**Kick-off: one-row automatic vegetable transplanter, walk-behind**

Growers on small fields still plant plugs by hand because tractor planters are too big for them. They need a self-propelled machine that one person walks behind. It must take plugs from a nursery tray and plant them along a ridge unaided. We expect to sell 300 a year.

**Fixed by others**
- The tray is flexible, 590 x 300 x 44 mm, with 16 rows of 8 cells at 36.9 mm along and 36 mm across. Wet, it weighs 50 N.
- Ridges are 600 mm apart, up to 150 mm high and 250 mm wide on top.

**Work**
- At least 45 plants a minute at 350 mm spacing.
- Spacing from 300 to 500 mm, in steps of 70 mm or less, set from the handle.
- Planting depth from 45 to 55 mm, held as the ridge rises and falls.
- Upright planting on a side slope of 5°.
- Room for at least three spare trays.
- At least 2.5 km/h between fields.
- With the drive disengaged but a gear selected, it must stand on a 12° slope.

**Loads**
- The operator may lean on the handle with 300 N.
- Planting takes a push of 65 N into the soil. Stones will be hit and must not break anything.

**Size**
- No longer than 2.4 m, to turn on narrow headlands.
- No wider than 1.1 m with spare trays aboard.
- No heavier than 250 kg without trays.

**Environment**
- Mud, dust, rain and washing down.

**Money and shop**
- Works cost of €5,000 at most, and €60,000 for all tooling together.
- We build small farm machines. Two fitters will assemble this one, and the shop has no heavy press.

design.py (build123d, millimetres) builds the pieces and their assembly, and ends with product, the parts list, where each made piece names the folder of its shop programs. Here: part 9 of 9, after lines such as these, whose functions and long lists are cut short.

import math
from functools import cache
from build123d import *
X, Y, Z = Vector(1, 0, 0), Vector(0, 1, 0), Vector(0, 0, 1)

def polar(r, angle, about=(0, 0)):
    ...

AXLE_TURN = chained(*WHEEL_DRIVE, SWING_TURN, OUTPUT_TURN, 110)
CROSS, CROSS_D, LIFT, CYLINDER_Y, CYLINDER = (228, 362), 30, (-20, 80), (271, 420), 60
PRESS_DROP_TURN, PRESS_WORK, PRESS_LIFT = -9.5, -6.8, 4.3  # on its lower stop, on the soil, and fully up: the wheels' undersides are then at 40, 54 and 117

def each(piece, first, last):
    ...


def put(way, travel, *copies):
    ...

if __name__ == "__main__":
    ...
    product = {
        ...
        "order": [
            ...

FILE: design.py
            {"group": "chain cover", "steps": [
                {"put": ["Chain cover-1"]},
                put((0, -0.9997, -0.023), 10, "Selector tab-1"),
                put((0, -0.9997, -0.023), 10, "Selector plate-1"),
                put((0, -0.9997, -0.023), 20, "Lid bolt-11"),
                {"put": ["Small nut-5"], "path": [[0.0, 159.96, 3.68], [-45.0, 0.0, 0.0]]},
            ]},
            put(X, 50, "@chain cover"),
            put(Z, 15, *each("Cover bolt", 15, 16)),
            put(Z, 15, "Rope eye-1"),
            put(X, 10, "Hole plug-3"),
            put(X, 10, *each("Long anchor", 1, 2)),
            put(X, 15, "Selector spring-1"),
            {"put": ["Proximity switch-2"], "path": [[114.0, 0.0, 0.0], [0.0, 0.0, 10.0]]},
            {"put": ["Switch lock nut-2"], "path": [[-33.0, 0.0, 0.0], [0.0, 0.0, -10.0]]},
            {"group": "spring rod", "steps": [
                {"put": ["Rod eye-1"]},
                put(Z, 10, "Spring rod-1"),
                put(Z, 155, "Rod clip-1"),
                put(Z, 150, "Seat washer-1"),
                put(Z, 150, "Rod spring-1"),
            ]},
            put(Z, 540, "@spring rod"),
            put(X, 25, "Eye pivot-1"),
            put(Z, 345, "Spring bracket-1"),
            put(X, 425, *each("Short bolt", 5, 7)),
            put(Z, 345, "Rod clip-2"),
            put(X, 120, "Long stop pin-1"),
            put(-X, 355, *each("Long stop pin", 2, 3)),
            {"put": each("Long stop pin", 4, 6), "path": [[20, 0, 0], [0, 0, 400]]},
            put(X, 85, "Disc spring-1"),
            put(Z, 75, *each("Disc spring", 2, 6)),
            put(X, 85, "Disc spring-7"),
            put(Z, 75, *each("Disc spring", 8, 12)),
            {"group": "lift lever weldment", "steps": [
                {"put": ["Lever hub-1"]},
                put((0, -0.0175, 0.9998), 10, "Straight rod-1"),
            ]},
            {"put": ["@lift lever weldment"], "path": [[46.0, 0.0, 0.0], [0.0, 0.0, 145.0]]},
            {"group": "clutch lever weldment", "steps": [
                {"put": ["Clutch hub-1"]},
                put((0, -0.0698, 0.9976), 10, "Straight rod-2"),
            ]},
            {"put": ["@clutch lever weldment"], "path": [[20, 0, 0], [0, 0, 200]]},
            {"group": "shift lever weldment", "steps": [
                {"put": ["Lever hub-2"]},
                put(-X, 10, "Shift lever-1"),
            ]},
            {"put": ["@shift lever weldment"], "path": [[20, 0, 0], [0, 0, 250]]},
            {"group": "depth lever weldment", "steps": [
                {"put": ["Lever hub-3"]},
                put(X, 10, "Depth lever-1"),
            ]},
            {"put": ["@depth lever weldment"], "path": [[25.0, 0.0, 0.0], [0.0, 0.0, 150.0]]},
            {"group": "planting lever weldment", "steps": [
                {"put": ["Lever hub-4"]},
                put((0, -0.2588, 0.9659), 10, "Short rod-1"),
            ]},
            {"put": ["@planting lever weldment"], "path": [[23.0, 0.0, 0.0], [0.0, 0.0, 150.0]]},
            {"group": "throttle lever weldment", "steps": [
                {"put": ["Lever hub-5"]},
                put(-X, 10, "Throttle lever-1"),
            ]},
            {"put": ["@throttle lever weldment"], "path": [[59.0, 0.0, 0.0], [0.0, 0.0, 150.0]]},
            put(X, 95, "Hub pivot-1"),
            {"put": ["Hub pivot-2"], "path": [[20, 0, 0], [0, 0, 180]]},
            {"put": ["Hub pivot-3"], "path": [[19.0, 0.0, 0.0], [0.0, -300.0, 0.0]]},
            {"put": ["Hub pivot-4"], "path": [[17.0, 0.0, 0.0], [0.0, 0.0, 70.0]]},
            {"put": ["Hub pivot-5"], "path": [[53.0, 0.0, 0.0], [0.0, 0.0, 70.0]]},
            {"put": ["Hub pivot-6"], "path": [[20, 0, 0], [0, 0, 180]]},
            put(-X, 45, *each("Proximity switch", 3, 4)),
            put(-X, 30, *each("Switch lock nut", 3, 4)),
            put(X, 450, "Wire stud-1"),
            put(-X, 655, *each("Stop pin", 2, 3)),
            {"put": ["Grip lever-1"], "path": [[-472.0, 0.0, 0.0], [0.0, 0.0, 140.0]]},
            {"put": ["Grip lever-2"], "path": [[622.0, 0.0, 0.0], [0.0, -220.0, 0.0]]},
            {"put": ["Lever pivot-2"], "path": [[-616.0, 0.0, 0.0], [0.0, -200.0, 0.0]]},
            {"put": ["Lever pivot-3"], "path": [[610.0, 0.0, 0.0], [0.0, -200.0, 0.0]]},
            put((0, -0.9916, -0.1295), 15, "Starter grip-1"),
            put((0, 0.1295, -0.9916), 15, *each("Handle plug", 1, 2)),
            {"group": "stand", "steps": [
                {"put": ["Stand-1"]},
                put(X, 10, "Stand ear-1"),
                put(-X, 10, "Stand ear-2"),
                put((0, 0.7986, -0.6018), 15, *each("Stand plug", 1, 2)),
                put(X, 15, "Stop pin-4"),
                put(-X, 15, "Stop pin-5"),
                {"put": ["Plunger body-1", "Plunger pin-1"], "path": [[-602.0, 0.0, 0.0], [0.0, 10.0, 0.0]]},
            ]},
            put(-Y, 490, "@stand"),
            {"put": ["Stand plate-1"], "path": [[28.0, 0.0, 0.0], [0.0, -10.0, 0.0]]},
            {"put": ["Stand plate-2"], "path": [[-28.0, 0.0, 0.0], [0.0, -10.0, 0.0]]},
            put(X, 20, *each("Stand bolt", 1, 3)),
            put(-X, 20, *each("Stand bolt", 4, 6)),
            put(X, 10, "Stand strap-1"),
            put(-X, 10, "Stand strap-2"),
            put(X, 15, "Short bolt-9", "Short bolt-11", *each("Short bolt", 13, 18)),
            put(-X, 15, "Short bolt-10", "Short bolt-12", *each("Short bolt", 19, 24)),
            put(X, 20, "Stand pivot-1"),
            put(-X, 20, "Stand pivot-2"),
            {"group": "console", "steps": [
                {"put": ["Console-1"]},
                put((-0.9976, -0.0157, -0.068), 690, *each("Console stud", 1, 2)),
                put((0.9976, -0.0157, -0.068), 690, *each("Console stud", 3, 4)),
                put((0, -0.2397, 0.9708), 50, "Panel-1"),
                put((0, -0.2397, 0.9708), 50, "Keypad-1"),
                put((0, 0.2397, -0.9708), 185, "Display-1"),
                put((0, -0.2397, 0.9708), 80, *each("Panel screw", 1, 4)),
                put((0, 0.2397, -0.9708), 180, *each("Board spacer", 1, 4)),
                put((0, 0.2397, -0.9708), 160, "Board-1"),
                put((0, 0.2397, -0.9708), 155, *each("Board spacer", 5, 8)),
                put((0, 0.2397, -0.9708), 155, "Board box-1"),
                put((0, 0.2397, -0.9708), 155, *each("Board nut", 1, 4)),
                put((0, -0.0348, 0.9994), 80, "Stop switch-1", "Stop knob-1"),
                put((0, 0.0348, -0.9994), 155, "Switch nut-1"),
            ]},
            put(Z, 235, "@console"),
            {"put": ["Thumb lever-1"], "in_place": "opened"},
            {"put": ["Cable tie-1"], "in_place": "tied"},
            {"put": ["Console nut-1"], "path": [[-90.78, -1.43, -6.19], [0.0, 0.0, -360.0]]},
            {"put": ["Console nut-2"], "path": [[-11.97, -0.19, -0.82], [20.93, -67.32, -291.6]]},
            {"put": ["Console nut-3"], "path": [[30.43, -0.48, -2.07], [0.0, -340.0, 0.0]]},
            {"put": ["Console nut-4"], "path": [[11.97, -0.19, -0.82], [-20.93, -67.32, -291.6]]},
            put((0, -0.0175, 0.9998), 45, "Green grip-1"),
            put((0, -0.0698, 0.9976), 45, "Red grip-1"),
            put((0, 0.4426, 0.8967), 55, "Shift knob-1"),
            put((0, -0.699, 0.7151), 100, "Black grip-1"),
            put((0, -0.2588, 0.9659), 20, "Yellow grip-1"),
            put((0, -0.9521, 0.3057), 150, "Orange grip-1"),
            {"group": "return wire weldment", "steps": [
                {"put": ["Return wire-1"]},
                put(X, 10, "Wire tab-1"),
                put(-X, 10, "Wire tab-2"),
            ]},
            put((0, 0.809, 0.5878), 290, "@return wire weldment"),
            put((0, 0.809, 0.5878), 205, "Tray guide-1"),
            put(X, 10, "Vent plug-1"),
            put(-X, 15, "Vent plug-2"),
            {"put": ["Guide sleeve-1"], "path": [[-159.0, 0.0, 0.0], [0.0, -685.0, 0.0]]},
            {"put": ["Guide sleeve-2"], "path": [[-159.0, 0.0, 0.0], [0.0, -645.0, 0.0]]},
            {"put": ["Guide sleeve-3"], "path": [[302.0, 0.0, 0.0], [0.0, -685.0, 0.0]]},
            {"put": ["Guide sleeve-4"], "path": [[302.0, 0.0, 0.0], [0.0, -351.92, -255.69]]},
            put(X, 40, *each("Tie bolt", 3, 4)),
            put(-X, 40, *each("Tie bolt", 5, 6)),
            {"put": ["Guide washer-1"], "path": [[-226.0, 0.0, 0.0], [0.0, -690.0, 0.0]]},
            {"put": ["Guide washer-2"], "path": [[-226.0, 0.0, 0.0], [0.0, -650.0, 0.0]]},
            {"put": ["Guide washer-3"], "path": [[150.0, 0.0, 0.0], [0.0, -690.0, 0.0]]},
            {"put": ["Guide washer-4"], "path": [[150.0, 0.0, 0.0], [0.0, -650.0, 0.0]]},
            {"put": ["Small nut-6"], "path": [[-147.0, 0.0, 0.0], [0.0, -685.0, 0.0]]},
            {"put": ["Small nut-7"], "path": [[-147.0, 0.0, 0.0], [0.0, -645.0, 0.0]]},
            {"put": ["Small nut-8"], "path": [[143.0, 0.0, 0.0], [0.0, -685.0, 0.0]]},
            {"put": ["Small nut-9"], "path": [[143.0, 0.0, 0.0], [0.0, -645.0, 0.0]]},
            {"group": "right rear wheel", "steps": [
                {"put": ["Rear hub-1"]},
                put(X, 55, "Hub flange-1"),
                put(X, 90, "Rear dish-1"),
                put(X, 100, "Rear tyre-1"),
                put(X, 60, "Rear dish-2"),
                put(X, 65, *each("End bolt", 6, 8)),
                put(X, 65, *each("Rim bolt", 1, 3)),
                put(-X, 50, *each("Small nut", 10, 12)),
            ]},
            put(X, 200, "@right rear wheel"),
            {"group": "left rear wheel", "steps": [
                {"put": ["Rear hub-2"]},
                put(-X, 55, "Hub flange-2"),
                put(-X, 90, "Rear dish-3"),
                put(-X, 100, "Rear tyre-2"),
                put(-X, 60, "Rear dish-4"),
                put(-X, 65, *each("End bolt", 9, 11)),
                put(-X, 65, *each("Rim bolt", 4, 6)),
                put(X, 50, *each("Small nut", 13, 15)),
            ]},
            put(-X, 160, "@left rear wheel"),
            {"put": ["Cross bolt-1"], "path": [[0, *polar(60, AXLE_TURN)], [100, 0, 0]]},
            {"put": ["Cross bolt-2"], "path": [[0, *polar(60, AXLE_TURN)], [-100, 0, 0]]},
            {"put": ["Cross nut-1"], "path": [[0, *polar(-20, AXLE_TURN)], [100, 0, 0]]},
            {"put": ["Cross nut-2"], "path": [[0, *polar(-20, AXLE_TURN)], [-100, 0, 0]]},
            put(X, 480, "Front bar-1"),
            {"put": ["Cross bolt-3"], "path": [[0.0, 0.0, 83.0], [10.0, 0.0, 0.0]]},
            {"put": ["Cross bolt-4"], "path": [[0.0, 0.0, 83.0], [-10.0, 0.0, 0.0]]},
            put(-Z, 20, *each("Cross nut", 3, 4)),
            {"group": "right front arm weldment", "steps": [
                {"put": ["Arm boss-1"]},
                put((0, 0.9981, 0.0609), 25, "Front arm-1"),
                put(X, 35, "Front stub-1"),
                put(X, 40, "Post sleeve-5"),
            ]},
            put(X, 115, "@right front arm weldment"),
            {"group": "left front arm weldment", "steps": [
                {"put": ["Arm boss-2"]},
                put((0, 0.9981, 0.0609), 25, "Front arm-2"),
                put(-X, 35, "Front stub-2"),
                put(-X, 40, "Post sleeve-6"),
            ]},
            put(-X, 115, "@left front arm weldment"),
            {"group": "right sector", "steps": [{"put": ["Arm boss-3"]}, put(-X, 15, "Sector-1")]},
            put(X, 80, "@right sector"),
            {"group": "left sector", "steps": [{"put": ["Arm boss-4"]}, put(X, 15, "Sector-2")]},
            put(-X, 80, "@left sector"),
            put(Z, 40, *each("Large washer", 13, 14)),
            put(X, 55, "Cross bolt-11"),
            put(-X, 55, "Cross bolt-12"),
            put(-X, 20, "Cross nut-15"),
            put(X, 20, "Cross nut-16"),
            put(Z, 55, *each("Cross bolt", 5, 6)),
            put(-Z, 20, *each("Cross nut", 5, 6)),
            {"group": "right front wheel", "steps": [
                {"put": ["Front hub-1"]},
                put(X, 35, "Front dish-1"),
                put(-X, 35, "Front dish-2"),
                put(X, 40, "Hub cone-1"),
                put(-X, 40, "Hub cone-2"),
                {"put": ["Front tyre-1"], "in_place": "opened"},
                put(X, 20, "Front race-1", "Front ring-1"),
                put(-X, 20, "Front race-2", "Front ring-2"),
            ]},
            put(X, 70, "@right front wheel"),
            {"group": "left front wheel", "steps": [
                {"put": ["Front hub-2"]},
                put(X, 35, "Front dish-3"),
                put(-X, 35, "Front dish-4"),
                put(X, 40, "Hub cone-3"),
                put(-X, 40, "Hub cone-4"),
                {"put": ["Front tyre-2"], "in_place": "opened"},
                put(X, 20, "Front race-3", "Front ring-3"),
                put(-X, 20, "Front race-4", "Front ring-4"),
            ]},
            put(-X, 70, "@left front wheel"),
            put(X, 10, "Large washer-11"),
            put(-X, 10, "Large washer-12"),
            put(X, 25, "End bolt-12"),
            put(-X, 25, "End bolt-13"),
            put(Z, 140, "Bonnet-1"),
            put((0.9976, 0, 0.0698), 15, *each("Cover screw", 1, 2)),
            put((-0.9976, 0, 0.0698), 15, *each("Cover screw", 3, 4)),
            put(Z, 60, "Hood-1"),
            put((0.9998, 0, 0.0209), 10, *each("Hood washer", 1, 2)),
            put((-0.9998, 0, 0.0209), 10, *each("Hood washer", 3, 4)),
            put(X, 20, *each("Cover bolt", 17, 18)),
            put(-X, 20, *each("Cover bolt", 19, 20)),
            {"group": "rack weldment", "steps": [
                {"put": ["Base bar-1"]},
                put(Y, 10, "Base bar-2"),
                put((0, 0.4695, 0.8829), 10, *each("Rack leg", 1, 4)),
                put(Z, 30, *each("Wing lug", 1, 2)),
                put(Y, 335, "Rack rail-1"),
                put(Z, 30, *each("Wing lug", 3, 4)),
                put(Y, 330, "Rack rail-2"),
                put(Z, 10, *each("Rack rod", 1, 2)),
                put(-Z, 45, "Shelf rod-1"),
                put(Z, 375, "Shelf rod-2"),
            ]},
            put(Y, 50, "@rack weldment"),
            put(X, 65, *each("Cross bolt", 7, 8)),
            put(-X, 65, *each("Cross bolt", 9, 10)),
            {"put": ["Cross nut-7"], "path": [[-30, 0, 0], [0, 60, 0], [0, 0, 670]]},
            {"put": ["Cross nut-8"], "path": [[-179.0, 0.0, 0.0], [0.0, 0.0, -365.0]]},
            {"put": ["Cross nut-9"], "path": [[45.0, 0.0, 0.0], [0.0, 840.0, 0.0]]},
            {"put": ["Cross nut-10"], "path": [[173.0, 0.0, 0.0], [0.0, 0.0, -365.0]]},
            {"put": each("Cover post", 3, 4), "path": [[45, 0, 0], [0, 930, 0]]},
            {"put": ["Rod guard-1"], "path": [[20, 0, 0], [0, 930, 0]]},
            {"put": each("Cover bolt", 21, 22), "path": [[15, 0, 0], [0, 910, 0]]},
            put(Y, 15, "Wing stop-1"),
            {"put": ["Wing stop-2"], "path": [[0.0, -831.0, 0.0], [0.0, 0.0, 75.0]]},
            put(Y, 300, *each("Wing stop", 3, 4)),
            {"group": "right wing weldment", "steps": [
                {"put": ["Wing rod-1"]},
                put(Z, 15, "Rack rod-3"),
                put((-0.309, 0, -0.9511), 40, "Wing deck-1"),
                put(-Y, 300, *each("Wing plate", 1, 2)),
            ]},
            {"put": ["@right wing weldment"], "path": [[0.0, -6.0, 0.0], [4.64, 0.0, 14.27]]},
            {"group": "left wing weldment", "steps": [
                {"put": ["Wing rod-2"]},
                put(-Z, 15, "Rack rod-4"),
                put(Z, 40, "Wing deck-2"),
                put(Y, 300, *each("Wing plate", 3, 4)),
            ]},
            {"put": ["@left wing weldment"], "path": [[0.0, 12.0, 0.0], [0.0, 0.0, 75.0]]},
            {"put": ["Wing pivot-1"], "path": [[0.0, -273.0, 0.0], [10.0, 0.0, 0.0]]},
            {"put": ["Wing pivot-2"], "path": [[0.0, -826.0, 0.0], [190.0, 0.0, 0.0]]},
            {"put": ["Wing pivot-3"], "path": [[0.0, 273.0, 0.0], [10.0, 0.0, 0.0]]},
            put(Y, 15, "Wing pivot-4"),
            put((0, -0.5878, 0.809), 885, "Tray-1"),
            put((0, 0.809, 0.5878), 955, "Last seedlings-1"),
            put((0.1994, 0, 0.9799), 120, "Tray-2"),
            put(Y, 430, "Tray-3"),
            put(Z, 80, "Tray-4"),
            put(Y, 470, "Tray-5"),
            put((0.1994, 0, 0.9799), 75, "Seedlings-1"),
            put(-X, 290, "Seedlings-2"),
            put(Z, 10, "Seedlings-3"),
        ],
        "show": [
            {"move": {"press": PRESS_WORK}, "seconds": 0.4},
            {"move": {"crank": -720}, "seconds": 3, "steady": True},
            {"move": {"press": 0}, "seconds": 0.4},
            {"move": {"lift": LIFT[0]}, "seconds": 0.6},
            {"move": {"lift": 0, "tilt": 18}, "seconds": 0.8},
            {"move": {"tilt": 0}, "seconds": 0.6},
        ],
    }
